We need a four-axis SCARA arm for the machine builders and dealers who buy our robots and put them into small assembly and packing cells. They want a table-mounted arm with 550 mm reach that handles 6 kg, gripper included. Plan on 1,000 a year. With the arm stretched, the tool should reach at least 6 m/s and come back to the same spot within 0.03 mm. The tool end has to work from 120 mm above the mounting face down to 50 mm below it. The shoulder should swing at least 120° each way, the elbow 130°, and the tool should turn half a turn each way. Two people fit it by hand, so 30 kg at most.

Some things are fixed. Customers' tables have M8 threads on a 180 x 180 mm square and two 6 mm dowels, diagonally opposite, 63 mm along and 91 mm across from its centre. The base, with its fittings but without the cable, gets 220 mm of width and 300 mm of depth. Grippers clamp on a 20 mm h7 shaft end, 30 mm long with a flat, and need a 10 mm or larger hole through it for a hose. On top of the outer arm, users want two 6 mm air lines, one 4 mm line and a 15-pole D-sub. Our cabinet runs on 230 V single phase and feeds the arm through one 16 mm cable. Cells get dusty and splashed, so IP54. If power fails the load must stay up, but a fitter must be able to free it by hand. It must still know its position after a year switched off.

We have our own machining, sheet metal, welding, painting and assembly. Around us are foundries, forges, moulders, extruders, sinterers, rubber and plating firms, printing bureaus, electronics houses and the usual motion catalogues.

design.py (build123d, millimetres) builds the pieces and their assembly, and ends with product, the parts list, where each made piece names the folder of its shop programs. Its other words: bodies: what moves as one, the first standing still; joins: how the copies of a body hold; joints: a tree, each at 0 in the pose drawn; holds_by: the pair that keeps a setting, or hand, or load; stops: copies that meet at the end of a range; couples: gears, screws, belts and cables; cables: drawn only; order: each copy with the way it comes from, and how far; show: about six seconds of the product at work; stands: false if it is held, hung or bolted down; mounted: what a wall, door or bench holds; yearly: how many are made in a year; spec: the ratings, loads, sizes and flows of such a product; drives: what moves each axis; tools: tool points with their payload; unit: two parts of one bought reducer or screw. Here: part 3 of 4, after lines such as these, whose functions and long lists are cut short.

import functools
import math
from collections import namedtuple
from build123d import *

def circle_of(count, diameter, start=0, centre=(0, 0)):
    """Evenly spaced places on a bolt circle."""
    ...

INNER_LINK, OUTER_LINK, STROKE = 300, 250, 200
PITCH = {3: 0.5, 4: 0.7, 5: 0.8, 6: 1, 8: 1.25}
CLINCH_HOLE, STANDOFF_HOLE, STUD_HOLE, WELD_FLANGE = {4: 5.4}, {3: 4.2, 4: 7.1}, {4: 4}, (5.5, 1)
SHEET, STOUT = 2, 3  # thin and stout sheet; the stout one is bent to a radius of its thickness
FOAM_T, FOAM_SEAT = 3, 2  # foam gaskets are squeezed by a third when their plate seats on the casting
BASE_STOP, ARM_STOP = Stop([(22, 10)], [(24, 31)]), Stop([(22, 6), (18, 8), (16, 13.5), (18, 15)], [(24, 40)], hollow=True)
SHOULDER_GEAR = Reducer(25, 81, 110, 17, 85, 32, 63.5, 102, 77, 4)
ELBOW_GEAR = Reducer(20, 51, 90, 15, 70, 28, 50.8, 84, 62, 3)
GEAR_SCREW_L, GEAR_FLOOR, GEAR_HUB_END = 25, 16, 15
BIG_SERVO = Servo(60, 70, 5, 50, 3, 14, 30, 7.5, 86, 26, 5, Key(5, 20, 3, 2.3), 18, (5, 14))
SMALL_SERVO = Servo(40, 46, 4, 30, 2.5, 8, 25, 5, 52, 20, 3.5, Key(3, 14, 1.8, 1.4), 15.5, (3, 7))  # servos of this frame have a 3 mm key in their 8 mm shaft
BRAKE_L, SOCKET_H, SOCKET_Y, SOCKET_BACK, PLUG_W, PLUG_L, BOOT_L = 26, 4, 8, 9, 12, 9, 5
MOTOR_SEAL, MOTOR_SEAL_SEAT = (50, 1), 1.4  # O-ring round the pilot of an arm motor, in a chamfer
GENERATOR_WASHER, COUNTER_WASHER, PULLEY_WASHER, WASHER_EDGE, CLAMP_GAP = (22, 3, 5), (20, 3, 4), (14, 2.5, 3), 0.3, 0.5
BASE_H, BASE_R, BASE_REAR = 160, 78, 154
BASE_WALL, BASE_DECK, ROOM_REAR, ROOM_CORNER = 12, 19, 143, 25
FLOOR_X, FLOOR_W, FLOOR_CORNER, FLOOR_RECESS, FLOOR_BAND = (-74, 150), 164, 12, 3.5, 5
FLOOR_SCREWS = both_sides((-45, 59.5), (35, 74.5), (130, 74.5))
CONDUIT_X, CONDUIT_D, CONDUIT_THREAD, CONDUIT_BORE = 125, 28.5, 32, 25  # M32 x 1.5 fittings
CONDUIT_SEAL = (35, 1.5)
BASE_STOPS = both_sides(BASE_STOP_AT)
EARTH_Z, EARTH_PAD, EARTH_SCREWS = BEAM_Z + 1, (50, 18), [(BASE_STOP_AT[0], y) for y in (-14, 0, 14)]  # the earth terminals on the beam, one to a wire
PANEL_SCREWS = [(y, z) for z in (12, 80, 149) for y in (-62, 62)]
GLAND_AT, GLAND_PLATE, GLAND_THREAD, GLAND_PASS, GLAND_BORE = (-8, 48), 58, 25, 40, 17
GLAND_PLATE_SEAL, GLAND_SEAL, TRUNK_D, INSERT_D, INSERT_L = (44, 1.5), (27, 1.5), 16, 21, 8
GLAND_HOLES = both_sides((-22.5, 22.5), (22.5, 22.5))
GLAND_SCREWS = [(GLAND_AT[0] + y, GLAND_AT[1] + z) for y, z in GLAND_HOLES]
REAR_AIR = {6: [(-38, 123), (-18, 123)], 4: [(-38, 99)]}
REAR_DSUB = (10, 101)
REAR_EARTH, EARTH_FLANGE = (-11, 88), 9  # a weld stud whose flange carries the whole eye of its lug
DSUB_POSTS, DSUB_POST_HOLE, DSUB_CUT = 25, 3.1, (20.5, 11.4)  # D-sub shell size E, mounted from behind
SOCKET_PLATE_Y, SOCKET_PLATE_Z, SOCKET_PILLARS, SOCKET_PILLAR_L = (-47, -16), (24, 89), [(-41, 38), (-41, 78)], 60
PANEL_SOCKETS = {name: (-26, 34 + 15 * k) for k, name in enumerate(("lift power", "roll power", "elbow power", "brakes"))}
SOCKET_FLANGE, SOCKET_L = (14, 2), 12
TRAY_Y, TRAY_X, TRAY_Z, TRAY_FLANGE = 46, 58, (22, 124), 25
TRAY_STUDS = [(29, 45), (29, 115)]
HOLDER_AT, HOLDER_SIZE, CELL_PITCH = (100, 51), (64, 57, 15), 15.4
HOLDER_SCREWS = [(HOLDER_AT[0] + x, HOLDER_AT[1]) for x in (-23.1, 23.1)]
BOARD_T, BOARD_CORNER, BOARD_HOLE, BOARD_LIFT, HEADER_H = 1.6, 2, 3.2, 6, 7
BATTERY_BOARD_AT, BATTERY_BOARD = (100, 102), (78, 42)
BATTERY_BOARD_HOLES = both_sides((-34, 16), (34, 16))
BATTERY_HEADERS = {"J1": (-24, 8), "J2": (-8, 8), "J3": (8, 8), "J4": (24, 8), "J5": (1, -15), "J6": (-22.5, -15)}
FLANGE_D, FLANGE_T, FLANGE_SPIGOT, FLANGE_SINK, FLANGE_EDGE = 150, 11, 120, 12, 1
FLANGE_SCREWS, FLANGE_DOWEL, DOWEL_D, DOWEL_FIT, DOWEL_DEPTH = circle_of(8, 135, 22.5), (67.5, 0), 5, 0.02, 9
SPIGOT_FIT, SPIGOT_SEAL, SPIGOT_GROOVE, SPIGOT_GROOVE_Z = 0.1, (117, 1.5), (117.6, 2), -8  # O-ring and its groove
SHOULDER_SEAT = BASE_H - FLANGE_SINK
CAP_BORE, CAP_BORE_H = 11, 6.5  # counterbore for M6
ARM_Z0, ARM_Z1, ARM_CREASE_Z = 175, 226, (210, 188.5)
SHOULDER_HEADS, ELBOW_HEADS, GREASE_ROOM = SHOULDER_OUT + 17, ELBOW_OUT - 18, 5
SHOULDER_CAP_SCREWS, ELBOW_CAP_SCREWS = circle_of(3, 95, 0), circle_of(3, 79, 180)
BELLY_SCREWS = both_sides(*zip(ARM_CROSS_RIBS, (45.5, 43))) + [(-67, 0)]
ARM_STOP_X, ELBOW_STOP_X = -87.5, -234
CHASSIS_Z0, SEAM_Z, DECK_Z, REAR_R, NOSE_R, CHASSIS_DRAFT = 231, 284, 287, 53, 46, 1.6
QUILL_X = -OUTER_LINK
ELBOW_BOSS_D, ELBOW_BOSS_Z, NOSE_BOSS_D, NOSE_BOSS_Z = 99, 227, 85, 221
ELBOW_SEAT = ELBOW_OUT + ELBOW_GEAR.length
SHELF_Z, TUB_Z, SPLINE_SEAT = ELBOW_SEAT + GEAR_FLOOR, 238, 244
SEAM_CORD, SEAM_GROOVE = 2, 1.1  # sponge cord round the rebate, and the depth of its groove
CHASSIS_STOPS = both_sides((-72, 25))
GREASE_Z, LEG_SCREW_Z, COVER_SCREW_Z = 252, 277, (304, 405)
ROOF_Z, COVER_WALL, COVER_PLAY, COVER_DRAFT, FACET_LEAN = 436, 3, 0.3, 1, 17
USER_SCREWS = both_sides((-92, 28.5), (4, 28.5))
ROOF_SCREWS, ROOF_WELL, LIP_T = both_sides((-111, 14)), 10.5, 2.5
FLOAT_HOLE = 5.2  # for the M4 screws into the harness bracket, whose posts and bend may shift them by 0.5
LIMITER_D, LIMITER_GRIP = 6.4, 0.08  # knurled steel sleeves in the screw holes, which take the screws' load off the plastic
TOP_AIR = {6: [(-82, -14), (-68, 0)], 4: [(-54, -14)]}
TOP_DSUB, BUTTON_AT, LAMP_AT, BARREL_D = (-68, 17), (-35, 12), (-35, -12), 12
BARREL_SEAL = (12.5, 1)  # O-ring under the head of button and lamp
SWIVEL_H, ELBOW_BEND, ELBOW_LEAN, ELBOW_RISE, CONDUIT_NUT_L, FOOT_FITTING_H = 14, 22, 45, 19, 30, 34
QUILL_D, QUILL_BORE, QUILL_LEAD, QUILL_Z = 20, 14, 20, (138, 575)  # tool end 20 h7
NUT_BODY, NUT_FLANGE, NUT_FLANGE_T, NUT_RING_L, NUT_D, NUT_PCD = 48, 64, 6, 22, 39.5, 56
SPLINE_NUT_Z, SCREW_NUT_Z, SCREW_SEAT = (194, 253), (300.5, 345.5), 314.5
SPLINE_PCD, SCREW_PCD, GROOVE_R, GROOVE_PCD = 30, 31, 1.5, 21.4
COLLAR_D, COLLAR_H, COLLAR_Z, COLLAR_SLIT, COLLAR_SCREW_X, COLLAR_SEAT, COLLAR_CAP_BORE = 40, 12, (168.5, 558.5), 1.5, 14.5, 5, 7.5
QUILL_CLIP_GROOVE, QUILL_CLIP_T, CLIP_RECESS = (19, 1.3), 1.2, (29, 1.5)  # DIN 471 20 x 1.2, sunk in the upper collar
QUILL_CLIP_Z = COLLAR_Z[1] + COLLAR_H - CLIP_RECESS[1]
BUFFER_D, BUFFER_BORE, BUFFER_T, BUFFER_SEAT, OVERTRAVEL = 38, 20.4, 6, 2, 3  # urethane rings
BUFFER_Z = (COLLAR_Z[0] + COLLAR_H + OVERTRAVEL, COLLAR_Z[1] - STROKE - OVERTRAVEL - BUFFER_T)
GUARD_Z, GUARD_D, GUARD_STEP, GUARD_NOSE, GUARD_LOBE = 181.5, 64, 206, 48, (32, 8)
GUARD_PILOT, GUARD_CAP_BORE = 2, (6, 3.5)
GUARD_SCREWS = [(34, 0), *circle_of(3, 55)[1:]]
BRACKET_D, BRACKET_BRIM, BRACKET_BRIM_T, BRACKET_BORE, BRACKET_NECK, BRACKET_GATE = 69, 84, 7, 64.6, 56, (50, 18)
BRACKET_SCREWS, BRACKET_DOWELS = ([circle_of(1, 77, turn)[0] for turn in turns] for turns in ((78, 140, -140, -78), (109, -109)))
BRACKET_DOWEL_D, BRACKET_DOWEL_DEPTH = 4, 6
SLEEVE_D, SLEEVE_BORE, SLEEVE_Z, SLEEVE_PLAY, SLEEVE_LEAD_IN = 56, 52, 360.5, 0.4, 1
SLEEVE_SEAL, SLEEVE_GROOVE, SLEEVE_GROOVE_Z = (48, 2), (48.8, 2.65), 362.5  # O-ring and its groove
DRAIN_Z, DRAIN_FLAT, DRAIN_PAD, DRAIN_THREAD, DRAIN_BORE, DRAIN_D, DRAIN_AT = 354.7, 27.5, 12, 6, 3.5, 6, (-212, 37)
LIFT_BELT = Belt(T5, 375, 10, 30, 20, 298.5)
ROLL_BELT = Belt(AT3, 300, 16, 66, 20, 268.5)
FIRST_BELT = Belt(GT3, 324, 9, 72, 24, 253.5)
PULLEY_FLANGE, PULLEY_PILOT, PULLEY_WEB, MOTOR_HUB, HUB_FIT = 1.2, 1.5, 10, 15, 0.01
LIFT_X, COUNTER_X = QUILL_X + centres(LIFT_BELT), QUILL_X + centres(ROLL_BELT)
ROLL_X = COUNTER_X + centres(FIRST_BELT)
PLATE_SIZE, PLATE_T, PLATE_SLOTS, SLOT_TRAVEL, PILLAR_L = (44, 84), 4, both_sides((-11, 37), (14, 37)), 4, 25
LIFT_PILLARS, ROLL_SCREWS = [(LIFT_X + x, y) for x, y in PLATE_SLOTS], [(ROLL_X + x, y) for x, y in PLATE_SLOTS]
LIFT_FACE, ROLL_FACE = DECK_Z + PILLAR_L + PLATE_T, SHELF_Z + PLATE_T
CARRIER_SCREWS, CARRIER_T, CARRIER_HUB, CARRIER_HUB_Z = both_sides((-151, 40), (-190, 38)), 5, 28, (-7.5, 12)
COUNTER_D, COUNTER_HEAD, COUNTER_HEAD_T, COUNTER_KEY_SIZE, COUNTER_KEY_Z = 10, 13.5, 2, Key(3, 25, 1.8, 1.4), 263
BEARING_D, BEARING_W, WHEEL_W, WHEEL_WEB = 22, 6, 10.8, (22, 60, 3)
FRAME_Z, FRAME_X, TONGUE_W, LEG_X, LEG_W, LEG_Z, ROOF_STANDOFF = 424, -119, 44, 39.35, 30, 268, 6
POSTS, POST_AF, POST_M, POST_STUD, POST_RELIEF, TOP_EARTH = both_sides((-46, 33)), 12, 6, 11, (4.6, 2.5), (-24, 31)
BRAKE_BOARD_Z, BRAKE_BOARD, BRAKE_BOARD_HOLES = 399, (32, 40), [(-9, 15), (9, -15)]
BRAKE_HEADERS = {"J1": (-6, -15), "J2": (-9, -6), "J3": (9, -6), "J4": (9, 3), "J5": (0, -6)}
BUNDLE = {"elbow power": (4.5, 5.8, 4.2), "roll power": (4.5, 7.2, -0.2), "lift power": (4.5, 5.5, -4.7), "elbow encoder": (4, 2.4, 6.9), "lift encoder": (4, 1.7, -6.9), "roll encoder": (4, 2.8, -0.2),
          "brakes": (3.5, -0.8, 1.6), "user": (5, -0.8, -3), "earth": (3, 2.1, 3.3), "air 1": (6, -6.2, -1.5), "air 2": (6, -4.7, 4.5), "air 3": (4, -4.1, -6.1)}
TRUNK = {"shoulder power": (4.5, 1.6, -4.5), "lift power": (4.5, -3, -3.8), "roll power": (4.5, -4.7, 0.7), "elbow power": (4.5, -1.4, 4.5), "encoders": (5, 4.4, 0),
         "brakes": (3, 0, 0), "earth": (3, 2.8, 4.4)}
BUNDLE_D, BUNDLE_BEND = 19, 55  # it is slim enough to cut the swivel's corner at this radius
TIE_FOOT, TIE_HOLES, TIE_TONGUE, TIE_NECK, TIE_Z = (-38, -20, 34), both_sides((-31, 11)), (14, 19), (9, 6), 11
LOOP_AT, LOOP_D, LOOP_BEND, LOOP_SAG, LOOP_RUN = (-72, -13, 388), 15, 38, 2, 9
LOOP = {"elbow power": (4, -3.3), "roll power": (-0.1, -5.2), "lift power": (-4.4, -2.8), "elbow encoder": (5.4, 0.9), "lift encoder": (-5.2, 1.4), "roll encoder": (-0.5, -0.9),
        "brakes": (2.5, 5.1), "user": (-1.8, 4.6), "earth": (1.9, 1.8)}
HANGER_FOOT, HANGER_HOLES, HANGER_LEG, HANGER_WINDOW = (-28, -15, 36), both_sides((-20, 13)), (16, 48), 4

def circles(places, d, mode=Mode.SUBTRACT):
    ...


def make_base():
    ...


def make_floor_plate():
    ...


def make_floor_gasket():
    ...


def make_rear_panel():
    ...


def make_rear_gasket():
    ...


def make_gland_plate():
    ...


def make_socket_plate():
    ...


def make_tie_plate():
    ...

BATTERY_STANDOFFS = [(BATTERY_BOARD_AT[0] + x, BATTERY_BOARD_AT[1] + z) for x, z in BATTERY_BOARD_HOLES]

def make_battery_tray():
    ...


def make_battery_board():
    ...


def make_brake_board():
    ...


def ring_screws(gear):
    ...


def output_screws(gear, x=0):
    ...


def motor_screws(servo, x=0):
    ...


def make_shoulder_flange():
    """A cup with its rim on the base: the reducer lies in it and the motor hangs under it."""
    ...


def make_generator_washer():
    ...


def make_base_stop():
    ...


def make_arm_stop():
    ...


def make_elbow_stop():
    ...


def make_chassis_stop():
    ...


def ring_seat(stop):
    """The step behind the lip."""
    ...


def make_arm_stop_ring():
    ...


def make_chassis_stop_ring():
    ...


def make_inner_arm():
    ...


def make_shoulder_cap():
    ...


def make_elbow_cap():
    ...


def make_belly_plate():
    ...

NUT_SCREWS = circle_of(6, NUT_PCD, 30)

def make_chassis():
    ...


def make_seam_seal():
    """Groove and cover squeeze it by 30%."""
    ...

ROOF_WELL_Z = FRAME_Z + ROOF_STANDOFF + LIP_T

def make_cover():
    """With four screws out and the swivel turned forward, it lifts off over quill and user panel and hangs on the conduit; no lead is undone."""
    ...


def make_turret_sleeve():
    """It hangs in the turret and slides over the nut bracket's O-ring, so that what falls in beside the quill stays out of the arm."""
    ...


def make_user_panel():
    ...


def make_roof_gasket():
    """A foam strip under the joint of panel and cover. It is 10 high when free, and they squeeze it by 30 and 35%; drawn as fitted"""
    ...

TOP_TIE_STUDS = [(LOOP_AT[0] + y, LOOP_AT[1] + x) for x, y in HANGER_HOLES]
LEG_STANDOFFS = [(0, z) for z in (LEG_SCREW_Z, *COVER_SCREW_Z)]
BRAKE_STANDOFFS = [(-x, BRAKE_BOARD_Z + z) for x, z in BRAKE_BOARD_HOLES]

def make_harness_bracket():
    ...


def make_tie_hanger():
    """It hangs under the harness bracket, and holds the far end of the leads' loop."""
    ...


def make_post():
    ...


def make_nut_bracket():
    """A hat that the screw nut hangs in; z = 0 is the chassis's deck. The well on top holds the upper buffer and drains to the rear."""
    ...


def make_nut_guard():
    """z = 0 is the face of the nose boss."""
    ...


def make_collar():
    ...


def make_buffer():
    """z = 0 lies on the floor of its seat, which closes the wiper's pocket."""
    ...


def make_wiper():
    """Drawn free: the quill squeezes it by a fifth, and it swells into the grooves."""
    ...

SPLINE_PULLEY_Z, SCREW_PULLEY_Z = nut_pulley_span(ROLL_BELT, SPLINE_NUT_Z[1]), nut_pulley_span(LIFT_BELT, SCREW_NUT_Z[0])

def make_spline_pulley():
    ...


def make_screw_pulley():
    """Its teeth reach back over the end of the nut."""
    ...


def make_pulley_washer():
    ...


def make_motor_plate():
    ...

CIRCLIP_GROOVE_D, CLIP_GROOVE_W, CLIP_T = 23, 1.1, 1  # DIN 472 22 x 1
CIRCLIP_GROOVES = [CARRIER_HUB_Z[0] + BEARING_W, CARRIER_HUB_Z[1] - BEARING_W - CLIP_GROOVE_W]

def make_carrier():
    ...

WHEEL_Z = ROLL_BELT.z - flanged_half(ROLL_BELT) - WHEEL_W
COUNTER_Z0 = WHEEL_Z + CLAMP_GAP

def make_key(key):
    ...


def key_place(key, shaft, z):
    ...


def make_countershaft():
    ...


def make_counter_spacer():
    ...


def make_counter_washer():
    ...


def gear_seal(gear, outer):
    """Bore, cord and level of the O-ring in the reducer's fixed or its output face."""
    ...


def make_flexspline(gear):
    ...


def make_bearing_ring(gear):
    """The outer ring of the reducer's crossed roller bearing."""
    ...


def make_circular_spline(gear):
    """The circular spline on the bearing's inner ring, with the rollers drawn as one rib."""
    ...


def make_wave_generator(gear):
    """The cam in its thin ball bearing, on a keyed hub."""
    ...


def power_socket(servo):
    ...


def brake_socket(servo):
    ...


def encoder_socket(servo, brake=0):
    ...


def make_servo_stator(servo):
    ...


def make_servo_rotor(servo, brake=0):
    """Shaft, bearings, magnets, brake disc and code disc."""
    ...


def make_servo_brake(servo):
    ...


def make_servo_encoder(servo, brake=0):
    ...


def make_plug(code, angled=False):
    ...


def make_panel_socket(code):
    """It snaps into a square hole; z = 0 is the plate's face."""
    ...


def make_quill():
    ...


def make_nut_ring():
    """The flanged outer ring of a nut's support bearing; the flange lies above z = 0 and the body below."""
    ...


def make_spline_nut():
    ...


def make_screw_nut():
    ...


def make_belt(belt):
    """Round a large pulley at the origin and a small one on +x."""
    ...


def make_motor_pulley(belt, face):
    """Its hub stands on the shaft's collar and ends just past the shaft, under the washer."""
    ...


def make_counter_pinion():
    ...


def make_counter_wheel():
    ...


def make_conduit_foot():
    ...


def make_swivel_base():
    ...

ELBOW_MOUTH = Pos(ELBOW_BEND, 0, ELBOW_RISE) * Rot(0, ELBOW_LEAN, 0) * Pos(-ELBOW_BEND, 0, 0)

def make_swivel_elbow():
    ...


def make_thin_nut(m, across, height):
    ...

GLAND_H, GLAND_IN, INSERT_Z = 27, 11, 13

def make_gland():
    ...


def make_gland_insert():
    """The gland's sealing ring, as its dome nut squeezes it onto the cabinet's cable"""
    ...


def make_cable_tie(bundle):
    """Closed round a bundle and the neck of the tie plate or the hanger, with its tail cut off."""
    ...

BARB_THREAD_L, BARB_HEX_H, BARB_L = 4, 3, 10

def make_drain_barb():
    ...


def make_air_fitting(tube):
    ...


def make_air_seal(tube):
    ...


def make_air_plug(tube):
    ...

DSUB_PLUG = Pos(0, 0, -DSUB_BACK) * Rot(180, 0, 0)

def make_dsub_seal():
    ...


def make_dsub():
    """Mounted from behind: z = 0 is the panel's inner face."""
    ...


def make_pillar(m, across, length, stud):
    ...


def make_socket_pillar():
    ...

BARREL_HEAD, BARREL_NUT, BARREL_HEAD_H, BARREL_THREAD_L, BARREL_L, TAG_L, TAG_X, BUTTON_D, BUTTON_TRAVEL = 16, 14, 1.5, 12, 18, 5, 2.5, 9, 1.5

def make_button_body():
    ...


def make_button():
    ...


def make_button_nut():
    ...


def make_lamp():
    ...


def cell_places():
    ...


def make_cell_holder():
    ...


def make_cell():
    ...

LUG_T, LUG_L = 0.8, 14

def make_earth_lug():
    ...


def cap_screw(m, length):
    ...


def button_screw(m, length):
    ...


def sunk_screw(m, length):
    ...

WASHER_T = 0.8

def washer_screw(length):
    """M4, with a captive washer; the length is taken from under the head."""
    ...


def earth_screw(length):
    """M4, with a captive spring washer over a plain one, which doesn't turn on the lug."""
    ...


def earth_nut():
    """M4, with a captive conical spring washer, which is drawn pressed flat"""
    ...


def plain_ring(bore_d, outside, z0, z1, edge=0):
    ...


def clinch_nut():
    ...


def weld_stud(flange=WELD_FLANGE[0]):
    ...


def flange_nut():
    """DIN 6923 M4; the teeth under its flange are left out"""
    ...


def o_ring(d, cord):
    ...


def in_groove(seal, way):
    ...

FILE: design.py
def shaft_circlip():
    inner, lug, back, hole, gap = QUILL_CLIP_GROOVE[0] / 2, 4, 2.6, 2, 3.6
    across = gap / 2 + hole
    with BuildPart() as ring:
        with BuildSketch() as flat:
            circles([(0, 0.2 * back)], 2 * inner + 1.6 * back, Mode.ADD)
            with Locations((-across, -0.6 * inner), (across, -0.6 * inner)):
                Rectangle(2 * hole, inner + lug, align=(Align.CENTER, Align.MAX))
            Circle(inner + lug, mode=Mode.INTERSECT)
            Circle(inner, mode=Mode.SUBTRACT)
            Rectangle(gap, inner + 2 * lug, align=(Align.CENTER, Align.MAX), mode=Mode.SUBTRACT)
            fillet(flat.vertices(), 0.15 * back)
            circles([(side * across, -math.sqrt((inner + lug - hole) ** 2 - across**2)) for side in (-1, 1)], hole)
        extrude(amount=QUILL_CLIP_T)
    return ring.part


def bore_circlip():
    outer, lug, back, hole, gap = CIRCLIP_GROOVE_D / 2, 4.2, 2.5, 2, 5.1
    reach, across = outer - lug + hole, gap / 2 + hole
    turn = math.asin(across / reach)
    with BuildPart() as ring:
        with BuildSketch() as flat:
            Circle(outer + back)
            circles([(0, -0.2 * back)], 2 * outer - 1.6 * back)
            with Locations(Rot(0, 0, math.degrees(turn)) * Pos(-gap / 4, -outer)):
                Rectangle(2 * hole + gap / 2, 2 * lug)
            mirror(about=Plane.YZ)
            Circle(outer, mode=Mode.INTERSECT)
            Rectangle(gap, 2 * outer, align=(Align.CENTER, Align.MAX), mode=Mode.SUBTRACT)
            fillet(flat.vertices(), 0.2 * back)
            circles([(side * across, -reach * math.cos(turn)) for side in (-1, 1)], hole)
        extrude(amount=CLIP_T)
    return ring.part


# ---------------------------------------------------------------- places
FLIP = Rot(180, 0, 0)
WORLD, OUTER = Location(), Pos(-INNER_LINK, 0, 0)
QUILL = OUTER * Pos(QUILL_X, 0, 0)
SHOULDER_UNIT, ELBOW_UNIT = Pos(0, 0, SHOULDER_SEAT), OUTER * Pos(0, 0, ELBOW_SEAT) * Rot(0, 180, 0)
SHOULDER_MOTOR, ELBOW_MOTOR = SHOULDER_UNIT * Pos(0, 0, -GEAR_FLOOR), ELBOW_UNIT * Pos(0, 0, -GEAR_FLOOR)
LIFT_MOTOR, ROLL_MOTOR = OUTER * Pos(LIFT_X, 0, LIFT_FACE) * FLIP, OUTER * Pos(ROLL_X, 0, ROLL_FACE) * FLIP
QUILL_MOTORS = [m * Rot(0, 0, -90) for m in (LIFT_MOTOR, ROLL_MOTOR)]  # their housings, with the sockets toward the open side
LIFT_PULLEY, ROLL_PULLEY = OUTER * Pos(LIFT_X, 0, LIFT_BELT.z), OUTER * Pos(ROLL_X, 0, FIRST_BELT.z)
COUNTER = OUTER * Pos(COUNTER_X, 0, 0)
SPLINE_RING, SCREW_RING = QUILL * Pos(0, 0, SPLINE_SEAT), QUILL * Pos(0, 0, SCREW_SEAT) * FLIP
LOWER_COLLAR, UPPER_COLLAR = QUILL * Pos(0, 0, COLLAR_Z[0]) * Rot(0, 0, 180) * Pos(0, 0, COLLAR_H) * FLIP, QUILL * Pos(0, 0, COLLAR_Z[1]) * Rot(0, 0, -90)
REAR = Plane.YZ.offset(BASE_REAR).location
TRAY = Plane.XZ.offset(-TRAY_Y).location
USER = OUTER * Pos(0, 0, ROOF_Z - SHEET)
LEG = OUTER * Plane.YZ.offset(LEG_X).location
BATTERY_BOARD_PLACE = TRAY * Pos(*BATTERY_BOARD_AT, BOARD_LIFT)
BRAKE_BOARD_PLACE = LEG * Pos(0, BRAKE_BOARD_Z, STOUT - BOARD_LIFT) * Rot(0, 180, 0)
GLAND = REAR * Pos(*GLAND_AT, SHEET + STOUT)
DSUBS = [REAR * Pos(*REAR_DSUB) * Rot(0, 0, 90), USER * Pos(*TOP_DSUB)]
AIR = {tube: [panel * Pos(*p, SHEET) for panel, table in ((REAR, REAR_AIR), (USER, TOP_AIR)) for p in table[tube]] for tube in (6, 4)}
# Earth lugs: on the beam for the cabinet's cable, the harness and the rear panel's strap; then on the rear panel, and on the harness bracket
LUGS = [*[Pos(x, y, EARTH_Z) * FLIP for x, y in EARTH_SCREWS], REAR * Pos(*REAR_EARTH, -WELD_FLANGE[1]) * FLIP * Rot(0, 0, -90), OUTER * Pos(*TOP_EARTH, FRAME_Z) * FLIP * Rot(0, 0, 90)]
SOCKET_PLATE = REAR * Pos(0, 0, -WELD_FLANGE[1] - SOCKET_PILLAR_L - SHEET)
SOCKETS = {name: SOCKET_PLATE * Pos(*at) * FLIP for name, at in PANEL_SOCKETS.items()}
*POWER_SOCKETS, BRAKE_SOCKET = SOCKETS.values()
STRAIGHT_PLUGS = {"power": [SHOULDER_MOTOR * power_socket(BIG_SERVO), *[p * Pos(0, 0, SOCKET_FLANGE[1]) for p in POWER_SOCKETS]], "encoder": [SHOULDER_MOTOR * encoder_socket(BIG_SERVO)],
                  "brake": [BRAKE_SOCKET * Pos(0, 0, SOCKET_FLANGE[1])], "user": [p * DSUB_PLUG for p in DSUBS]}
ANGLE_PLUGS = {"power": [ELBOW_MOTOR * power_socket(BIG_SERVO), *[m * power_socket(SMALL_SERVO) for m in QUILL_MOTORS]],
               "encoder": [ELBOW_MOTOR * encoder_socket(BIG_SERVO), *[m * encoder_socket(SMALL_SERVO, BRAKE_L) for m in QUILL_MOTORS]],
               "brake": [m * brake_socket(SMALL_SERVO) for m in QUILL_MOTORS]}

TIE_PLATE, HANGER = Pos(CONDUIT_X, 0, BASE_H - BASE_DECK) * FLIP, OUTER * Pos(*LOOP_AT[:2], FRAME_Z) * Rot(0, 0, 90) * FLIP
LOOP_TIE = OUTER * Plane(LOOP_AT, x_dir=(0, 1, 0), z_dir=(-1, 0, 0)).location
BUFFERS, BARRELS = [QUILL * Pos(0, 0, BUFFER_Z[0] + BUFFER_T) * FLIP, QUILL * Pos(0, 0, BUFFER_Z[1])], [USER * Pos(*at, SHEET) for at in (BUTTON_AT, LAMP_AT)]
DRAIN = QUILL * Plane.YZ.offset(DRAIN_FLAT).location * Pos(0, DRAIN_Z)
ARM_STOP_PLACE, CHASSIS_STOP_PLACES = Pos(ARM_STOP_X, 0, ARM_Z0 + SHEET) * FLIP, [OUTER * Pos(x, y, CHASSIS_Z0) * FLIP for x, y in CHASSIS_STOPS]
CONDUIT_ENDS = [Pos(CONDUIT_X, 0, BASE_H), USER * Pos(0, 0, SHEET)]


def on(frame, places, z, flip=False):
    """A part's places on the level z of a frame; flipped, a screw points up."""
    return [frame * Pos(x, y, z) * (FLIP if flip else Location()) for x, y in places]


def each(part, places):
    return [place * part for place in places]


def rear_skin(z):
    """Where a screw's head bears on the rear of the chassis, from the leg's inner face."""
    return REAR_R - (SEAM_Z - z - 3) * math.tan(math.radians(CHASSIS_DRAFT)) - LEG_X


LEG_STANDOFF_L, COVER_LIMITER_L = (7, 10, 7), 3.4  # behind the leg screw and the cover's two; the sleeve that stands on each of these
COVER_LIMITERS = [LEG * Pos(0, z, length) for z, length in zip(COVER_SCREW_Z, LEG_STANDOFF_L[1:])]


def limiter(length):
    return plain_ring(FLOAT_HOLE, LIMITER_D + LIMITER_GRIP, 0, length)


if __name__ == "__main__":
    nut_m4, rear_screw = flange_nut(), button_screw(4, 10)
    board_standoff = plain_ring(3, 4.2, 0, BOARD_LIFT)
    big_motors, small_motors, units = [SHOULDER_MOTOR, ELBOW_MOTOR], [LIFT_MOTOR, ROLL_MOTOR], [SHOULDER_UNIT, ELBOW_UNIT]
    bearing_places = [COUNTER * Pos(0, 0, z) for z in (DECK_Z + CARRIER_HUB_Z[0], DECK_Z + CARRIER_HUB_Z[1] - BEARING_W)]
    pulley_washers = [m * Pos(0, 0, SMALL_SERVO.shaft_l + CLAMP_GAP) for m in small_motors]
    assembly = Compound(children=[
        make_base(),  # Base-1
        Pos(0, 0, FLOOR_RECESS + FOAM_SEAT - FOAM_T) * make_floor_gasket(),  # Floor gasket-1
        Pos(0, 0, FLOOR_RECESS) * FLIP * make_floor_plate(),  # Floor plate-1
        *each(sunk_screw(3, 8), on(WORLD, FLOOR_SCREWS, FLOOR_RECESS - STOUT, True)),  # Floor screw
        Pos(*FLANGE_DOWEL, BASE_H - 8) * plain_ring(0, DOWEL_D, 0, 16, 0.5),  # Flange dowel-1
        Pos(0, 0, BASE_H) * make_shoulder_flange(),  # Shoulder flange-1
        Pos(0, 0, BASE_H + SPIGOT_GROOVE_Z + SPIGOT_GROOVE[1] / 2) * o_ring(*SPIGOT_SEAL),  # Flange seal-1
        *each(cap_screw(6, 16), on(WORLD, FLANGE_SCREWS, BASE_H + FLANGE_T - CAP_BORE_H)),  # Flange screw
        *each(make_base_stop(), on(WORLD, BASE_STOPS, BASE_H)),  # Base stop
        CONDUIT_ENDS[0] * make_conduit_foot(),  # Conduit foot-1
        *each(o_ring(*CONDUIT_SEAL), [p * in_groove(CONDUIT_SEAL, 1) for p in CONDUIT_ENDS]),  # Conduit seal
        TIE_PLATE * make_tie_plate(),  # Tie plate-1
        *each(cap_screw(4, 10), on(TIE_PLATE, TIE_HOLES, STOUT)),  # Tie plate screw
        TIE_PLATE * Pos(0, 0, TIE_Z) * make_cable_tie(BUNDLE_D),  # Cable tie-1
        HANGER * make_tie_hanger(),  # Tie hanger-1
        LOOP_TIE * make_cable_tie(LOOP_D),  # Loop tie-1
        REAR * Pos(0, 0, -FOAM_SEAT) * make_rear_gasket(),  # Rear gasket-1
        REAR * make_rear_panel(),  # Rear panel-1
        *each(rear_screw, on(REAR, PANEL_SCREWS, SHEET)),  # Panel screw
        *each(clinch_nut(), on(REAR, GLAND_SCREWS, 0, True)),  # Clinch nut
        GLAND * FLIP * make_gland_plate(),  # Gland plate-1
        GLAND * Pos(0, 0, -STOUT) * in_groove(GLAND_PLATE_SEAL, 1) * o_ring(*GLAND_PLATE_SEAL),  # Gland plate seal-1
        *each(rear_screw, on(GLAND, GLAND_HOLES, 0)),  # Gland plate screw
        GLAND * make_gland(),  # Gland-1
        GLAND * in_groove(GLAND_SEAL, 1) * o_ring(*GLAND_SEAL),  # Gland seal-1
        GLAND * Pos(0, 0, INSERT_Z) * make_gland_insert(),  # Gland insert-1
        GLAND * Pos(0, 0, -STOUT) * FLIP * make_thin_nut(GLAND_THREAD, 32, 6),  # Gland nut-1
        *each(weld_stud(), on(REAR, TRAY_STUDS + SOCKET_PILLARS, 0, True)),  # Weld stud
        REAR * Pos(*REAR_EARTH) * FLIP * weld_stud(EARTH_FLANGE),  # Earth weld stud-1
        OUTER * Pos(*TOP_EARTH, FRAME_Z + STOUT) * FLIP * plain_ring(0, 4, 0, 10, 0.4),  # Earth stud-1
        *each(plain_ring(0, 4, 0, 12, 0.4), on(OUTER, TOP_TIE_STUDS, FRAME_Z + STOUT, True)),  # Tie plate stud
        *each(nut_m4, on(REAR, TRAY_STUDS, -STOUT, True) + on(HANGER, HANGER_HOLES, STOUT)),  # Stud nut
        *each(make_earth_lug(), LUGS),  # Earth lug
        *each(earth_screw(12), [lug * Pos(0, 0, LUG_T) for lug in LUGS[:3]]),  # Earth screw
        *each(earth_nut(), [lug * Pos(0, 0, LUG_T) for lug in LUGS[3:]]),  # Earth nut
        *each(make_socket_pillar(), on(SOCKET_PLATE, SOCKET_PILLARS, SHEET)),  # Socket pillar
        SOCKET_PLATE * make_socket_plate(),  # Socket plate-1
        *each(cap_screw(4, 10), on(SOCKET_PLATE, SOCKET_PILLARS, 0, True)),  # Socket plate screw
        *each(make_panel_socket("power"), POWER_SOCKETS),  # Power socket
        BRAKE_SOCKET * make_panel_socket("brake"),  # Brake socket-1
        TRAY * make_battery_tray(),  # Battery tray-1
        TRAY * Pos(*HOLDER_AT, STOUT) * make_cell_holder(),  # Cell holder-1
        *each(sunk_screw(3, 6), on(TRAY, HOLDER_SCREWS, STOUT + 3)),  # Holder screw
        *each(make_cell(), [TRAY * Pos(HOLDER_AT[0] + x, HOLDER_AT[1] + 25.15, STOUT + 10.15) * Rot(90, 0, 0) for x, _ in cell_places()]),  # Cell
        *each(board_standoff, on(TRAY, BATTERY_STANDOFFS, 0) + on(LEG, BRAKE_STANDOFFS, STOUT, True)),  # Board standoff
        BATTERY_BOARD_PLACE * make_battery_board(),  # Battery board-1
        BRAKE_BOARD_PLACE * make_brake_board(),  # Brake board-1
        *each(button_screw(3, 6), on(BATTERY_BOARD_PLACE, BATTERY_BOARD_HOLES, BOARD_T) + on(BRAKE_BOARD_PLACE, BRAKE_BOARD_HOLES, BOARD_T)),  # Board screw
        *each(make_air_fitting(6), AIR[6]),  # Air fitting 6
        *each(make_air_fitting(4), AIR[4]),  # Air fitting 4
        *each(make_air_seal(6), AIR[6]),  # Air seal 6
        *each(make_air_seal(4), AIR[4]),  # Air seal 4
        *each(make_thin_nut(12, 14, 3), [p * Pos(0, 0, -SHEET) * FLIP for p in AIR[6]]),  # Air nut 6
        *each(make_thin_nut(10, 12, 3), [p * Pos(0, 0, -SHEET) * FLIP for p in AIR[4]]),  # Air nut 4
        *each(make_air_plug(6), AIR[6]),  # Air plug 6
        *each(make_air_plug(4), AIR[4]),  # Air plug 4
        *each(make_dsub(), DSUBS),  # User socket
        *each(make_dsub_seal(), DSUBS),  # User socket seal
        *each(make_pillar(3, 4.8, 4, 5), [p for d in DSUBS for p in on(d, circle_of(2, DSUB_POSTS), SHEET)]),  # Jack post
        *each(make_servo_stator(BIG_SERVO), big_motors),  # Arm motor stator
        *each(make_servo_rotor(BIG_SERVO), big_motors),  # Arm motor rotor
        *each(make_servo_encoder(BIG_SERVO), big_motors),  # Arm motor encoder
        *each(o_ring(*MOTOR_SEAL), [m * Pos(0, 0, MOTOR_SEAL[1] / 2) for m in big_motors]),  # Arm motor seal
        *each(cap_screw(5, 16), [p for m in big_motors for p in on(m, motor_screws(BIG_SERVO), -BIG_SERVO.flange, True)]),  # Arm motor screw
        *each(make_key(BIG_SERVO.key), [m * key_place(BIG_SERVO.key, BIG_SERVO.shaft, BIG_SERVO.key_z) for m in big_motors]),  # Motor key
        *each(make_generator_washer(), [u * Pos(0, 0, GEAR_HUB_END) for u in units]),  # Generator washer
        *each(cap_screw(5, 16), [u * Pos(0, 0, GEAR_HUB_END + GENERATOR_WASHER[1]) for u in units]),  # Generator screw
        SHOULDER_UNIT * make_flexspline(SHOULDER_GEAR),  # Shoulder flexspline-1
        SHOULDER_UNIT * make_bearing_ring(SHOULDER_GEAR),  # Shoulder bearing ring-1
        SHOULDER_UNIT * make_circular_spline(SHOULDER_GEAR),  # Shoulder circular spline-1
        SHOULDER_UNIT * make_wave_generator(SHOULDER_GEAR),  # Shoulder wave generator-1
        SHOULDER_UNIT * Pos(0, 0, gear_seal(SHOULDER_GEAR, True)[2]) * o_ring(*gear_seal(SHOULDER_GEAR, True)[:2]),  # Shoulder seat seal-1
        SHOULDER_UNIT * Pos(0, 0, gear_seal(SHOULDER_GEAR, False)[2]) * o_ring(*gear_seal(SHOULDER_GEAR, False)[:2]),  # Shoulder output seal-1
        *each(cap_screw(4, GEAR_SCREW_L), on(SHOULDER_UNIT, ring_screws(SHOULDER_GEAR), SHOULDER_GEAR.ring)),  # Shoulder ring screw
        *each(cap_screw(4, GEAR_SCREW_L), on(WORLD, output_screws(SHOULDER_GEAR), SHOULDER_HEADS)),  # Shoulder output screw
        make_inner_arm(),  # Inner arm-1
        Pos(0, 0, ARM_Z1 - SHEET) * make_shoulder_cap(),  # Shoulder cap-1
        OUTER * Pos(0, 0, ARM_Z0 + SHEET) * FLIP * make_elbow_cap(),  # Elbow cap-1
        Pos(0, 0, ARM_Z0 + SHEET) * FLIP * make_belly_plate(),  # Belly plate-1
        *each(sunk_screw(3, 8), on(WORLD, SHOULDER_CAP_SCREWS, ARM_Z1) + on(OUTER, ELBOW_CAP_SCREWS, ARM_Z0, True)),  # Cap screw
        *each(sunk_screw(3, 8), on(WORLD, BELLY_SCREWS, ARM_Z0, True)),  # Belly screw
        ARM_STOP_PLACE * make_arm_stop(),  # Arm stop-1
        ARM_STOP_PLACE * Pos(0, 0, ring_seat(ARM_STOP)[1]) * make_arm_stop_ring(),  # Arm stop ring-1
        Pos(ELBOW_STOP_X, 0, ARM_Z1) * make_elbow_stop(),  # Elbow stop-1
        *each(make_chassis_stop(), CHASSIS_STOP_PLACES),  # Chassis stop
        *each(make_chassis_stop_ring(), CHASSIS_STOP_PLACES),  # Chassis stop ring
        ELBOW_UNIT * make_flexspline(ELBOW_GEAR),  # Elbow flexspline-1
        ELBOW_UNIT * make_bearing_ring(ELBOW_GEAR),  # Elbow bearing ring-1
        ELBOW_UNIT * make_circular_spline(ELBOW_GEAR),  # Elbow circular spline-1
        ELBOW_UNIT * make_wave_generator(ELBOW_GEAR),  # Elbow wave generator-1
        ELBOW_UNIT * Pos(0, 0, gear_seal(ELBOW_GEAR, True)[2]) * o_ring(*gear_seal(ELBOW_GEAR, True)[:2]),  # Elbow seat seal-1
        ELBOW_UNIT * Pos(0, 0, gear_seal(ELBOW_GEAR, False)[2]) * o_ring(*gear_seal(ELBOW_GEAR, False)[:2]),  # Elbow output seal-1
        *each(cap_screw(3, GEAR_SCREW_L), on(ELBOW_UNIT, ring_screws(ELBOW_GEAR), ELBOW_GEAR.ring)),  # Elbow ring screw
        *each(cap_screw(3, GEAR_SCREW_L), on(OUTER, output_screws(ELBOW_GEAR), ELBOW_HEADS, True)),  # Elbow output screw
        OUTER * make_chassis(),  # Chassis-1
        LEG * Pos(0, GREASE_Z, rear_skin(GREASE_Z)) * button_screw(4, 8),  # Grease plug-1
        QUILL * Pos(0, 0, QUILL_Z[0]) * make_quill(),  # Quill-1
        *each(make_nut_ring(), [SPLINE_RING, SCREW_RING]),  # Nut bearing ring
        SPLINE_RING * make_spline_nut(),  # Spline nut-1
        SCREW_RING * make_screw_nut(),  # Screw nut-1
        *each(cap_screw(4, 16), on(QUILL, NUT_SCREWS, SPLINE_SEAT + NUT_FLANGE_T)),  # Spline ring screw
        *each(cap_screw(4, 12), on(SCREW_RING, NUT_SCREWS, NUT_FLANGE_T)),  # Screw ring screw
        QUILL * Pos(0, 0, SPLINE_NUT_Z[1]) * make_spline_pulley(),  # Spline pulley-1
        QUILL * Pos(0, 0, SCREW_NUT_Z[0]) * FLIP * make_screw_pulley(),  # Screw pulley-1
        *each(cap_screw(4, 16), on(QUILL, circle_of(4, SPLINE_PCD, 45), SPLINE_NUT_Z[1] + PULLEY_WEB)),  # Spline pulley screw
        *each(cap_screw(4, 14), on(QUILL, circle_of(4, SCREW_PCD, 45), SCREW_NUT_Z[0] - SCREW_PULLEY_Z[1], True)),  # Screw pulley screw
        QUILL * Pos(0, 0, DECK_Z) * make_nut_bracket(),  # Nut bracket-1
        *each(cap_screw(4, 16), on(QUILL, BRACKET_SCREWS, DECK_Z + BRACKET_BRIM_T)),  # Bracket screw
        *each(plain_ring(0, BRACKET_DOWEL_D, 0, 2 * BRACKET_DOWEL_DEPTH, 0.4), on(QUILL, BRACKET_DOWELS, DECK_Z - BRACKET_DOWEL_DEPTH)),  # Bracket dowel
        QUILL * Pos(0, 0, SLEEVE_GROOVE_Z + SLEEVE_GROOVE[1] / 2) * o_ring(*SLEEVE_SEAL),  # Sleeve seal-1
        DRAIN * make_drain_barb(),  # Drain barb-1
        QUILL * Pos(0, 0, NOSE_BOSS_Z) * make_nut_guard(),  # Nut guard-1
        *each(cap_screw(3, 20), on(QUILL, GUARD_SCREWS, GUARD_STEP + GUARD_CAP_BORE[1], True)),  # Guard screw
        *each(make_collar(), [LOWER_COLLAR, UPPER_COLLAR]),  # Collar
        *each(cap_screw(4, 12), [c * Plane.XZ.location * Pos(COLLAR_SCREW_X, COLLAR_H / 2, COLLAR_SEAT) for c in (LOWER_COLLAR, UPPER_COLLAR)]),  # Collar screw
        QUILL * Pos(0, 0, QUILL_CLIP_Z) * shaft_circlip(),  # Quill circlip-1
        *each(make_buffer(), BUFFERS),  # Buffer
        *each(make_wiper(), BUFFERS),  # Wiper
        QUILL * Pos(0, 0, LIFT_BELT.z) * make_belt(LIFT_BELT),  # Lift belt-1
        QUILL * Pos(0, 0, ROLL_BELT.z) * make_belt(ROLL_BELT),  # Roll belt-1
        COUNTER * Pos(0, 0, FIRST_BELT.z) * make_belt(FIRST_BELT),  # First belt-1
        COUNTER * Pos(0, 0, DECK_Z) * make_carrier(),  # Carrier-1
        *each(washer_screw(16), on(OUTER, CARRIER_SCREWS, DECK_Z + CARRIER_T)),  # Carrier screw
        *each(bore_circlip(), [COUNTER * Pos(0, 0, DECK_Z + z) for z in (CIRCLIP_GROOVES[0], CIRCLIP_GROOVES[1] + CLIP_GROOVE_W - CLIP_T)]),  # Bore circlip
        *each(plain_ring(13.9, BEARING_D, 0, BEARING_W, 0.3), bearing_places),  # Bearing outer ring
        *each(plain_ring(COUNTER_D, 13.8, 0, BEARING_W), bearing_places),  # Bearing inner ring
        bearing_places[0] * Pos(0, 0, BEARING_W) * make_counter_spacer(),  # Counter spacer-1
        COUNTER * Pos(0, 0, COUNTER_Z0) * make_countershaft(),  # Countershaft-1
        COUNTER * key_place(COUNTER_KEY_SIZE, COUNTER_D, COUNTER_KEY_Z) * make_key(COUNTER_KEY_SIZE),  # Counter key-1
        COUNTER * Pos(0, 0, ROLL_BELT.z) * make_counter_pinion(),  # Counter pinion-1
        COUNTER * Pos(0, 0, WHEEL_Z) * make_counter_wheel(),  # Counter wheel-1
        COUNTER * Pos(0, 0, WHEEL_Z) * FLIP * make_counter_washer(),  # Counter washer-1
        COUNTER * Pos(0, 0, WHEEL_Z - COUNTER_WASHER[1]) * FLIP * cap_screw(4, 12),  # Counter screw-1
        *each(make_motor_plate(), [m * Pos(0, 0, PLATE_T) * FLIP for m in small_motors]),  # Motor plate
        *each(make_pillar(4, 7, PILLAR_L, 8), on(OUTER, LIFT_PILLARS, DECK_Z)),  # Pillar
        *each(washer_screw(12), on(OUTER, LIFT_PILLARS, LIFT_FACE) + on(OUTER, ROLL_SCREWS, ROLL_FACE)),  # Plate screw
        *each(make_servo_stator(SMALL_SERVO), QUILL_MOTORS),  # Quill motor stator
        *each(make_servo_rotor(SMALL_SERVO, BRAKE_L), small_motors),  # Quill motor rotor
        *each(make_servo_brake(SMALL_SERVO), QUILL_MOTORS),  # Quill motor brake
        *each(make_servo_encoder(SMALL_SERVO, BRAKE_L), QUILL_MOTORS),  # Quill motor encoder
        *each(cap_screw(4, 10), [p for m in small_motors for p in on(m, motor_screws(SMALL_SERVO), -SMALL_SERVO.flange, True)]),  # Quill motor screw
        *each(make_key(SMALL_SERVO.key), [m * key_place(SMALL_SERVO.key, SMALL_SERVO.shaft, SMALL_SERVO.key_z) for m in small_motors]),  # Pulley key
        LIFT_PULLEY * make_motor_pulley(LIFT_BELT, LIFT_FACE),  # Lift motor pulley-1
        ROLL_PULLEY * make_motor_pulley(FIRST_BELT, ROLL_FACE),  # Roll motor pulley-1
        *each(make_pulley_washer(), pulley_washers),  # Pulley washer
        *each(sunk_screw(3, 8), [p * Pos(0, 0, PULLEY_WASHER[1]) for p in pulley_washers]),  # Pulley screw
        *each(make_plug("power"), STRAIGHT_PLUGS["power"]),  # Straight plug
        *each(make_plug("encoder"), STRAIGHT_PLUGS["encoder"]),  # Straight encoder plug
        *each(make_plug("brake"), STRAIGHT_PLUGS["brake"]),  # Straight brake plug
        *each(make_plug("user"), STRAIGHT_PLUGS["user"]),  # User plug
        *each(make_plug("power", True), ANGLE_PLUGS["power"]),  # Angle plug
        *each(make_plug("encoder", True), ANGLE_PLUGS["encoder"]),  # Angle encoder plug
        *each(make_plug("brake", True), ANGLE_PLUGS["brake"]),  # Angle brake plug
        *each(make_post(), on(OUTER, POSTS, SHELF_Z)),  # Post
        OUTER * make_harness_bracket(),  # Harness bracket-1
        *each(sunk_screw(4, 12), on(OUTER, POSTS, FRAME_Z + STOUT)),  # Post screw
        *each(plain_ring(3, 4.2, 0, ROOF_Z - SHEET - FRAME_Z), on(OUTER, USER_SCREWS, FRAME_Z)),  # Panel standoff
        *each(plain_ring(4, 7.1, 0, ROOF_STANDOFF), on(OUTER, ROOF_SCREWS, FRAME_Z)),  # Roof standoff
        *each(plain_ring(4, 7.1, 0, LEG_STANDOFF_L[0]), on(LEG, LEG_STANDOFFS[::2], 0)),  # Short standoff
        LEG * Pos(*LEG_STANDOFFS[1]) * plain_ring(4, 7.1, 0, LEG_STANDOFF_L[1]),  # Long standoff-1
        LEG * Pos(0, LEG_SCREW_Z, rear_skin(LEG_SCREW_Z)) * button_screw(4, 12),  # Leg screw-1
        OUTER * Pos(0, 0, SEAM_Z + SEAM_CORD / 2) * make_seam_seal(),  # Seam seal-1
        OUTER * make_cover(),  # Cover-1
        QUILL * Pos(0, 0, SLEEVE_Z) * make_turret_sleeve(),  # Turret sleeve-1
        *each(limiter(COVER_LIMITER_L), COVER_LIMITERS),  # Cover limiter
        *each(limiter(LIP_T), on(OUTER, ROOF_SCREWS, ROOF_WELL_Z - LIP_T)),  # Roof limiter
        *each(rear_screw, [p * Pos(0, 0, COVER_LIMITER_L) for p in COVER_LIMITERS]),  # Cover screw
        *each(button_screw(4, 8), on(OUTER, ROOF_SCREWS, ROOF_WELL_Z)),  # Roof screw
        OUTER * Pos(0, 0, FRAME_Z + STOUT) * make_roof_gasket(),  # Roof gasket-1
        USER * make_user_panel(),  # User panel-1
        *each(button_screw(3, 8), on(USER, USER_SCREWS, SHEET)),  # User panel screw
        BARRELS[0] * make_button_body(),  # Brake button body-1
        BARRELS[0] * make_button(),  # Brake button-1
        BARRELS[0] * make_button_nut(),  # Brake button nut-1
        BARRELS[1] * make_lamp(),  # Status lamp-1
        USER * Pos(*LAMP_AT) * FLIP * make_thin_nut(BARREL_D, BARREL_NUT, 3),  # Lamp nut-1
        *each(o_ring(*BARREL_SEAL), [p * in_groove(BARREL_SEAL, 1) for p in BARRELS]),  # Barrel seal
        CONDUIT_ENDS[1] * make_swivel_base(),  # Swivel base-1
        CONDUIT_ENDS[1] * make_swivel_elbow(),  # Swivel elbow-1
        USER * FLIP * make_thin_nut(CONDUIT_THREAD, 38, 6),  # Swivel nut-1
    ])


# ---------------------------------------------------------------- wiring
def point(place, x=0, y=0, z=0):
    return (place * Pos(x, y, z)).position


def laid(body, corners, radius):
    """A cable's way along straight runs with round bends, as points and directions."""
    corners = [Vector(c) for c in corners]
    way = [(corners[0], (corners[1] - corners[0]).normalized())]
    for a, b, c in zip(corners, corners[1:], corners[2:]):
        before, after = (b - a).normalized(), (c - b).normalized()
        reach = radius * math.tan(math.radians(before.get_angle(after)) / 2)
        way += [(b - before * reach, before), (b + after * reach, after)]
    way.append((corners[-1], (corners[-1] - corners[-2]).normalized()))
    return [[body, list(p), list(d)] for k, (p, d) in enumerate(way) if not k or (p - way[k - 1][0]).length > 1]


def turned_round(way):
    return [[body, p, [-v for v in d]] for body, p, d in way[::-1]]


# The conduit's middle line from its foot to the swivel: body, x, height, heading from upright toward -x, and how far the bundle's lay has turned
ARCH = [("frame", CONDUIT_X, BASE_H + FOOT_FITTING_H, 0, 0), ("frame", 110, 344, 9.5, 75), ("inner arm", 0, 515.6, 58, 195), ("inner arm", -154, 547.4, 98, 290)]
LAY = 640  # the length of the bundle's one turn, in which each lead passes the inside and the outside of the arch

def in_elbow(side, y, along):
    """A point in the swivel elbow, along from its bend's upper end, heading down."""
    end = CONDUIT_ENDS[1] * ELBOW_MOUTH
    return ["swivel", list(point(end, side, y, along)), list(point(end, 0, 0, -1) - point(end))]


def through_conduit(side, y):
    """A strand of the bundle, so far inside and beside the middle line, from the conduit's foot to the swivel's cap."""
    way = []
    for body, x, z, heading, turn in ARCH:
        station, place = Pos(x, 0, z) * Rot(0, -heading, 0) * Rot(0, 0, turn), Vector(-side, y)
        onward = Vector(0, 0, 1) + Vector(-place.Y, place.X) * (math.tau / LAY if turn else 0)
        way.append([body, list(point(station, *place)), list((point(station, *onward) - point(station)).normalized())])
    return [*way, in_elbow(side, y, CONDUIT_NUT_L)]


def through_swivel(side, y):
    """The two ends of the arc in which a strand cuts the swivel's corner."""
    corner = point(CONDUIT_ENDS[1], side, y, ELBOW_RISE + (ELBOW_BEND - side) * math.tan(math.radians(ELBOW_LEAN / 2)))
    return laid("swivel", [in_elbow(side, y, CONDUIT_NUT_L)[1], corner, point(CONDUIT_ENDS[1], side, y)], BUNDLE_BEND - side)[1:3]


def cable(d, colour, through):
    return {"d": d, "finish": colour, "through": through}


def mouth(place, at=(0, 0, 0), way=(0, 0, 1)):
    """Where a lead leaves a part, and its heading there."""
    return Axis(point(place, *at), point(place, *way) - point(place))


def led(body, d, start, end, way, bend=None):
    """From one mouth to another; way is the straight run out of the first, the corners between, and the straight run into the second."""
    out, *corners, into = way
    corners = [point(OUTER if body == "outer arm" else WORLD, *corner) for corner in corners]
    return laid(body, [start.position, start.position + start.direction * out, *corners, end.position + end.direction * into, end.position], (bend or BEND) * d)


def strand(name, colour, in_base, in_arm):
    """One strand of the harness, from its end in the base through the conduit to its end in the outer arm. A lead passes the loop and its tie; a tube hangs in a loop of its own."""
    d, side, y = BUNDLE[name]
    low, swivel = led("frame", d, mouth(CONDUIT_ENDS[0], (-side, y, 0), BELOW), in_base, BASE_WAYS[name]), mouth(CONDUIT_ENDS[1], (side, y, 0), BELOW)
    if name in LOOP:
        tie = mouth(LOOP_TIE, (LOOP[name][0], -LOOP[name][1], 0))
        belly = Vector(swivel.position.X, swivel.position.Y, tie.position.Z - LOOP_SAG)
        high = laid("outer arm", [swivel.position, belly, tie.position - tie.direction * LOOP_RUN, tie.position], LOOP_BEND)[:-1] + led("outer arm", d, tie, in_arm, ARM_WAYS[name])
    else:
        high = led("outer arm", d, swivel, in_arm, ARM_WAYS[name], TUBE_BEND)
    return cable(d, colour, turned_round(low) + through_conduit(side, y) + through_swivel(side, y) + high[1:])


TRUNK_END = -GLAND_IN - 1


def tail(name, colour, end):
    """A group of cores from the stripped end of the cabinet's cable."""
    d, y, z = TRUNK[name]
    return cable(d, colour, led("frame", d, mouth(GLAND, (y, z, TRUNK_END), BELOW), end, TAIL_WAYS[name]))


def header(board, at):
    return mouth(board, (*at, BOARD_T + HEADER_H))


ABOVE, BELOW, BEHIND, AHEAD, NEAR, FAR = (0, 0, 1), (0, 0, -1), (1, 0, 0), (-1, 0, 0), (0, -1, 0), (0, 1, 0)
POWER, SIGNAL, CONTROL, EARTH, TUBE = "orange rubber", "green rubber", "grey rubber", "yellow rubber", "blue plastic"
BEND, TUBE_BEND = 3.1, 4  # a bend's radius in diameters: at rest, and in the loops of the air tubes
STRAIGHT_ENDS = {code: [mouth(p, (0, 0, PLUG_L + BOOT_L)) for p in places] for code, places in STRAIGHT_PLUGS.items()}
ANGLE_ENDS = {code: [mouth(p, (PLUG_W / 2 + BOOT_L, 0, PLUG_L / 2), BEHIND) for p in places] for code, places in ANGLE_PLUGS.items()}
SOCKET_ENDS = {name: mouth(p, (0, 0, -SOCKET_L), BELOW) for name, p in SOCKETS.items()}
AIR_ENDS = {tube: [mouth(p, (0, 0, -7), BELOW) for p in AIR[tube]] for tube in (6, 4)}
LUG_ENDS = [mouth(p, (LUG_L, 0, 2), BEHIND) for p in LUGS]
BRAKE_ENDS = {name: header(BRAKE_BOARD_PLACE, at) for name, at in BRAKE_HEADERS.items()}
BATTERY_ENDS = {name: header(BATTERY_BOARD_PLACE, at) for name, at in BATTERY_HEADERS.items()}
CELLS_END, DRAIN_ENDS = mouth(TRAY, (HOLDER_AT[0] - HOLDER_SIZE[0] / 2, HOLDER_AT[1] + 20, STOUT + 8), AHEAD), (mouth(DRAIN, (0, 0, BARB_HEX_H)), mouth(OUTER, (*DRAIN_AT, DECK_Z - 15)))
# Button and lamp have two wires each, from a header of the brake board to their tags
DEVICE_LEAD = 1.4
DEVICE_ENDS = {f"{device} {pole}": (header(BRAKE_BOARD_PLACE, (BRAKE_HEADERS[name][0] + side, BRAKE_HEADERS[name][1])), mouth(USER, (at[0] + side * TAG_X, at[1], SHEET - BARREL_L - TAG_L), BELOW))
               for device, name, at in (("button", "J3", BUTTON_AT), ("lamp", "J4", LAMP_AT)) for pole, side in (("plus", 1), ("minus", -1))}

# The leads' ways. In the base they have slack enough to draw the rear panel 100 out, to change the cells or unplug the harness.
BASE_WAYS = {"lift power": (43, (51, -52, 68), 19), "roll power": (45, (45, -41, 84), 17), "elbow power": (42, (77, 14, 77), 34), "elbow encoder": (50, (93, -22, 84), (97, 19, 64), 18),
             "lift encoder": (88, (90, -37, 113), 12), "roll encoder": (43, (88, -9, 82), (82, 13, 146), 23), "brakes": (59, (69, -6, 88), 25), "user": (114, (88, 22, 88), 7), "earth": (63, 6),
             "air 1": (49, (136, -27, 54), 74), "air 2": (51, (97, 40, 95), (72, -13, 114), 22), "air 3": (42, (96, -59, 80), (110, -62, 133), 20), "shoulder encoder": (44, (19, -48, 82), 26),
             "cells": (22, 20), "strap": (60, (137, 25, 86), (105, -11, 82), 22)}
TAIL_WAYS = {"shoulder power": (45, (54, 10, 114), (47, 42, 50), 27), "lift power": (5, 5), "roll power": (4, 4), "elbow power": (6, 8), "brakes": (15, 7), "encoders": (8, (132, 2, 53), 12),
             "earth": (56, (144, 24, 115), 43)}
ARM_WAYS = {"lift power": (19, 21), "roll power": (21, (-87, -27, 360), (-57, -22, 346), 19), "elbow power": (35, (-79, 22, 373), 13), "elbow encoder": (24, (-77, 27, 400), 11),
            "lift encoder": (24, 17), "roll encoder": (15, (-97, 25, 408), 31), "brakes": (23, (-80, 12, 402), 3), "user": (28, (-91, 22, 379), 9), "earth": (15, (-87, -5, 407), 21),
            "air 1": (19, (-27, 18, 401), (-54, 33, 364), 23), "air 2": (12, (-26, 27, 380), 44), "air 3": (13, 46), "lift brake": (2, 2), "roll brake": (19, (-31, 13, 378), 6),
            "button plus": (3, 28), "button minus": (2, 33), "lamp plus": (17, (5, -12, 402), 5), "lamp minus": (18, (-20, -15, 408), 6), "drain": (53, 54)}


def wiring():
    (shoulder_power, *power), (elbow_power, lift_power, roll_power) = STRAIGHT_ENDS["power"], ANGLE_ENDS["power"]
    (elbow_encoder, lift_encoder, roll_encoder), (lift_brake, roll_brake) = ANGLE_ENDS["encoder"], ANGLE_ENDS["brake"]
    return [
        cable(CONDUIT_D, "black plastic", [["frame", [CONDUIT_X, 0, BASE_H + 12], [0, 0, 1]], *through_conduit(0, 0), in_elbow(0, 0, 8)]),
        cable(TRUNK_D, "black rubber", laid("frame", [point(GLAND, 0, 0, GLAND_H - 1), point(GLAND, 0, 0, TRUNK_END)], 0)),
        tail("shoulder power", POWER, shoulder_power),
        *[tail(name, CONTROL if name == "brakes" else POWER, end) for name, end in SOCKET_ENDS.items()],
        tail("encoders", SIGNAL, BATTERY_ENDS["J5"]),
        tail("earth", EARTH, LUG_ENDS[0]),
        cable(3, EARTH, led("frame", 3, LUG_ENDS[2], LUG_ENDS[3], BASE_WAYS["strap"])),
        cable(5, SIGNAL, led("frame", 5, STRAIGHT_ENDS["encoder"][0], BATTERY_ENDS["J1"], BASE_WAYS["shoulder encoder"])),
        cable(2.5, "red rubber", led("frame", 2.5, BATTERY_ENDS["J6"], CELLS_END, BASE_WAYS["cells"])),
        strand("lift power", POWER, power[0], lift_power),
        strand("roll power", POWER, power[1], roll_power),
        strand("elbow power", POWER, power[2], elbow_power),
        strand("elbow encoder", SIGNAL, BATTERY_ENDS["J2"], elbow_encoder),
        strand("lift encoder", SIGNAL, BATTERY_ENDS["J3"], lift_encoder),
        strand("roll encoder", SIGNAL, BATTERY_ENDS["J4"], roll_encoder),
        strand("brakes", CONTROL, STRAIGHT_ENDS["brake"][0], BRAKE_ENDS["J1"]),
        strand("user", CONTROL, *STRAIGHT_ENDS["user"]),
        strand("earth", EARTH, LUG_ENDS[1], LUG_ENDS[4]),
        strand("air 1", TUBE, *AIR_ENDS[6][::2]),
        strand("air 2", TUBE, *AIR_ENDS[6][1::2]),
        strand("air 3", TUBE, *AIR_ENDS[4]),
        cable(3, CONTROL, led("outer arm", 3, BRAKE_ENDS["J2"], lift_brake, ARM_WAYS["lift brake"])),
        cable(3, CONTROL, led("outer arm", 3, BRAKE_ENDS["J5"], roll_brake, ARM_WAYS["roll brake"])),
        *[cable(DEVICE_LEAD, "red rubber" if "plus" in name else "black rubber", led("outer arm", DEVICE_LEAD, *ends, ARM_WAYS[name])) for name, ends in DEVICE_ENDS.items()],
        cable(DRAIN_D, TUBE, led("outer arm", DRAIN_D, *DRAIN_ENDS, ARM_WAYS["drain"])),
    ]


# ---------------------------------------------------------------- product
def made(name, material, finish, **more):
    return {name: {"folder": name.lower().replace(" ", "_"), "material": material, "finish": finish, **more}}


def bought(name, what, material=None, finish=None, grams=None, threads=None, **more):
    given = {"material": material, "finish": finish, "grams": grams, "threads": threads}
    return {name: {"bought": what, **{key: value for key, value in given.items() if value}, **more}}


def screws(what, *names, finish="blackened steel"):
    return {name: {"bought": what, "finish": finish} for name in names}


def threads(d, places, z0, z1, male=False, pitch=None):
    return [{"male": male, "d": d, "pitch": pitch or PITCH[d], "from": [x, y, z0], "to": [x, y, z1]} for x, y in places]


def thread(d, z0, z1, male=False, pitch=None):
    return threads(d, [(0, 0)], z0, z1, male, pitch)


def copies(name, last, first=1):
    return [f"{name}-{k}" for k in range(first, last + 1)]


def reducer_pieces(joint, gear, grams, torque):
    what = f"strain wave reducer, hat unit {gear.size} with crossed roller bearing, {gear.ratio - 1} to 1, {torque} N m"
    output = threads(gear.screw, output_screws(gear), gear.length, gear.length - 10)
    return (bought(f"{joint} flexspline", what, "alloy steel", "bright steel", grams[0]) | bought(f"{joint} bearing ring", what, "bearing steel", "blackened steel", grams[1])
            | bought(f"{joint} circular spline", what, "bearing steel", "blackened steel", grams[2], output) | bought(f"{joint} wave generator", what, "bearing steel", "bright steel", grams[3])
            | bought(f"{joint} seat seal", "ORING %gx%g" % gear_seal(gear, True)[:2], "rubber NBR") | bought(f"{joint} output seal", "ORING %gx%g" % gear_seal(gear, False)[:2], "rubber NBR"))


def end_thread(servo):
    m, depth = servo.end_thread
    return thread(m, servo.shaft_l, servo.shaft_l - depth)


def plug_piece(name, form, code):
    return bought(name, f"servo plug, {form}, coded for {PLUG_RATINGS[code]}, IP65", "PA6-GF30 V0", "black plastic", 5)


def washer_screw_piece(name, length):
    return bought(name, f"socket cap screw M4 x {length} with captive washer, class 12.9", "alloy steel", "blackened steel", 2.5, thread(4, 0, WASHER_T - length, True))


def belt_piece(name, belt, grams):
    return bought(name, f"timing belt {belt.form.name}, {belt.width} wide, endless, {belt.length} long", "rubber", "black rubber", grams, flexible=True)


def put(names, way, travel):
    return {"put": [names] if isinstance(names, str) else names, "from": list(way), "travel": travel}


def first(*names):
    return {"put": list(names)}


def looped(belt):
    """An endless belt is slipped over the flanges of its small pulley on the bench, and goes into the arm with it; it is drawn taut"""
    return {"put": [belt], "in_place": "wound"}


def tied(tie):
    return {"put": [tie], "in_place": "tied"}


def group(name, *steps):
    return {"group": name, "steps": list(steps)}
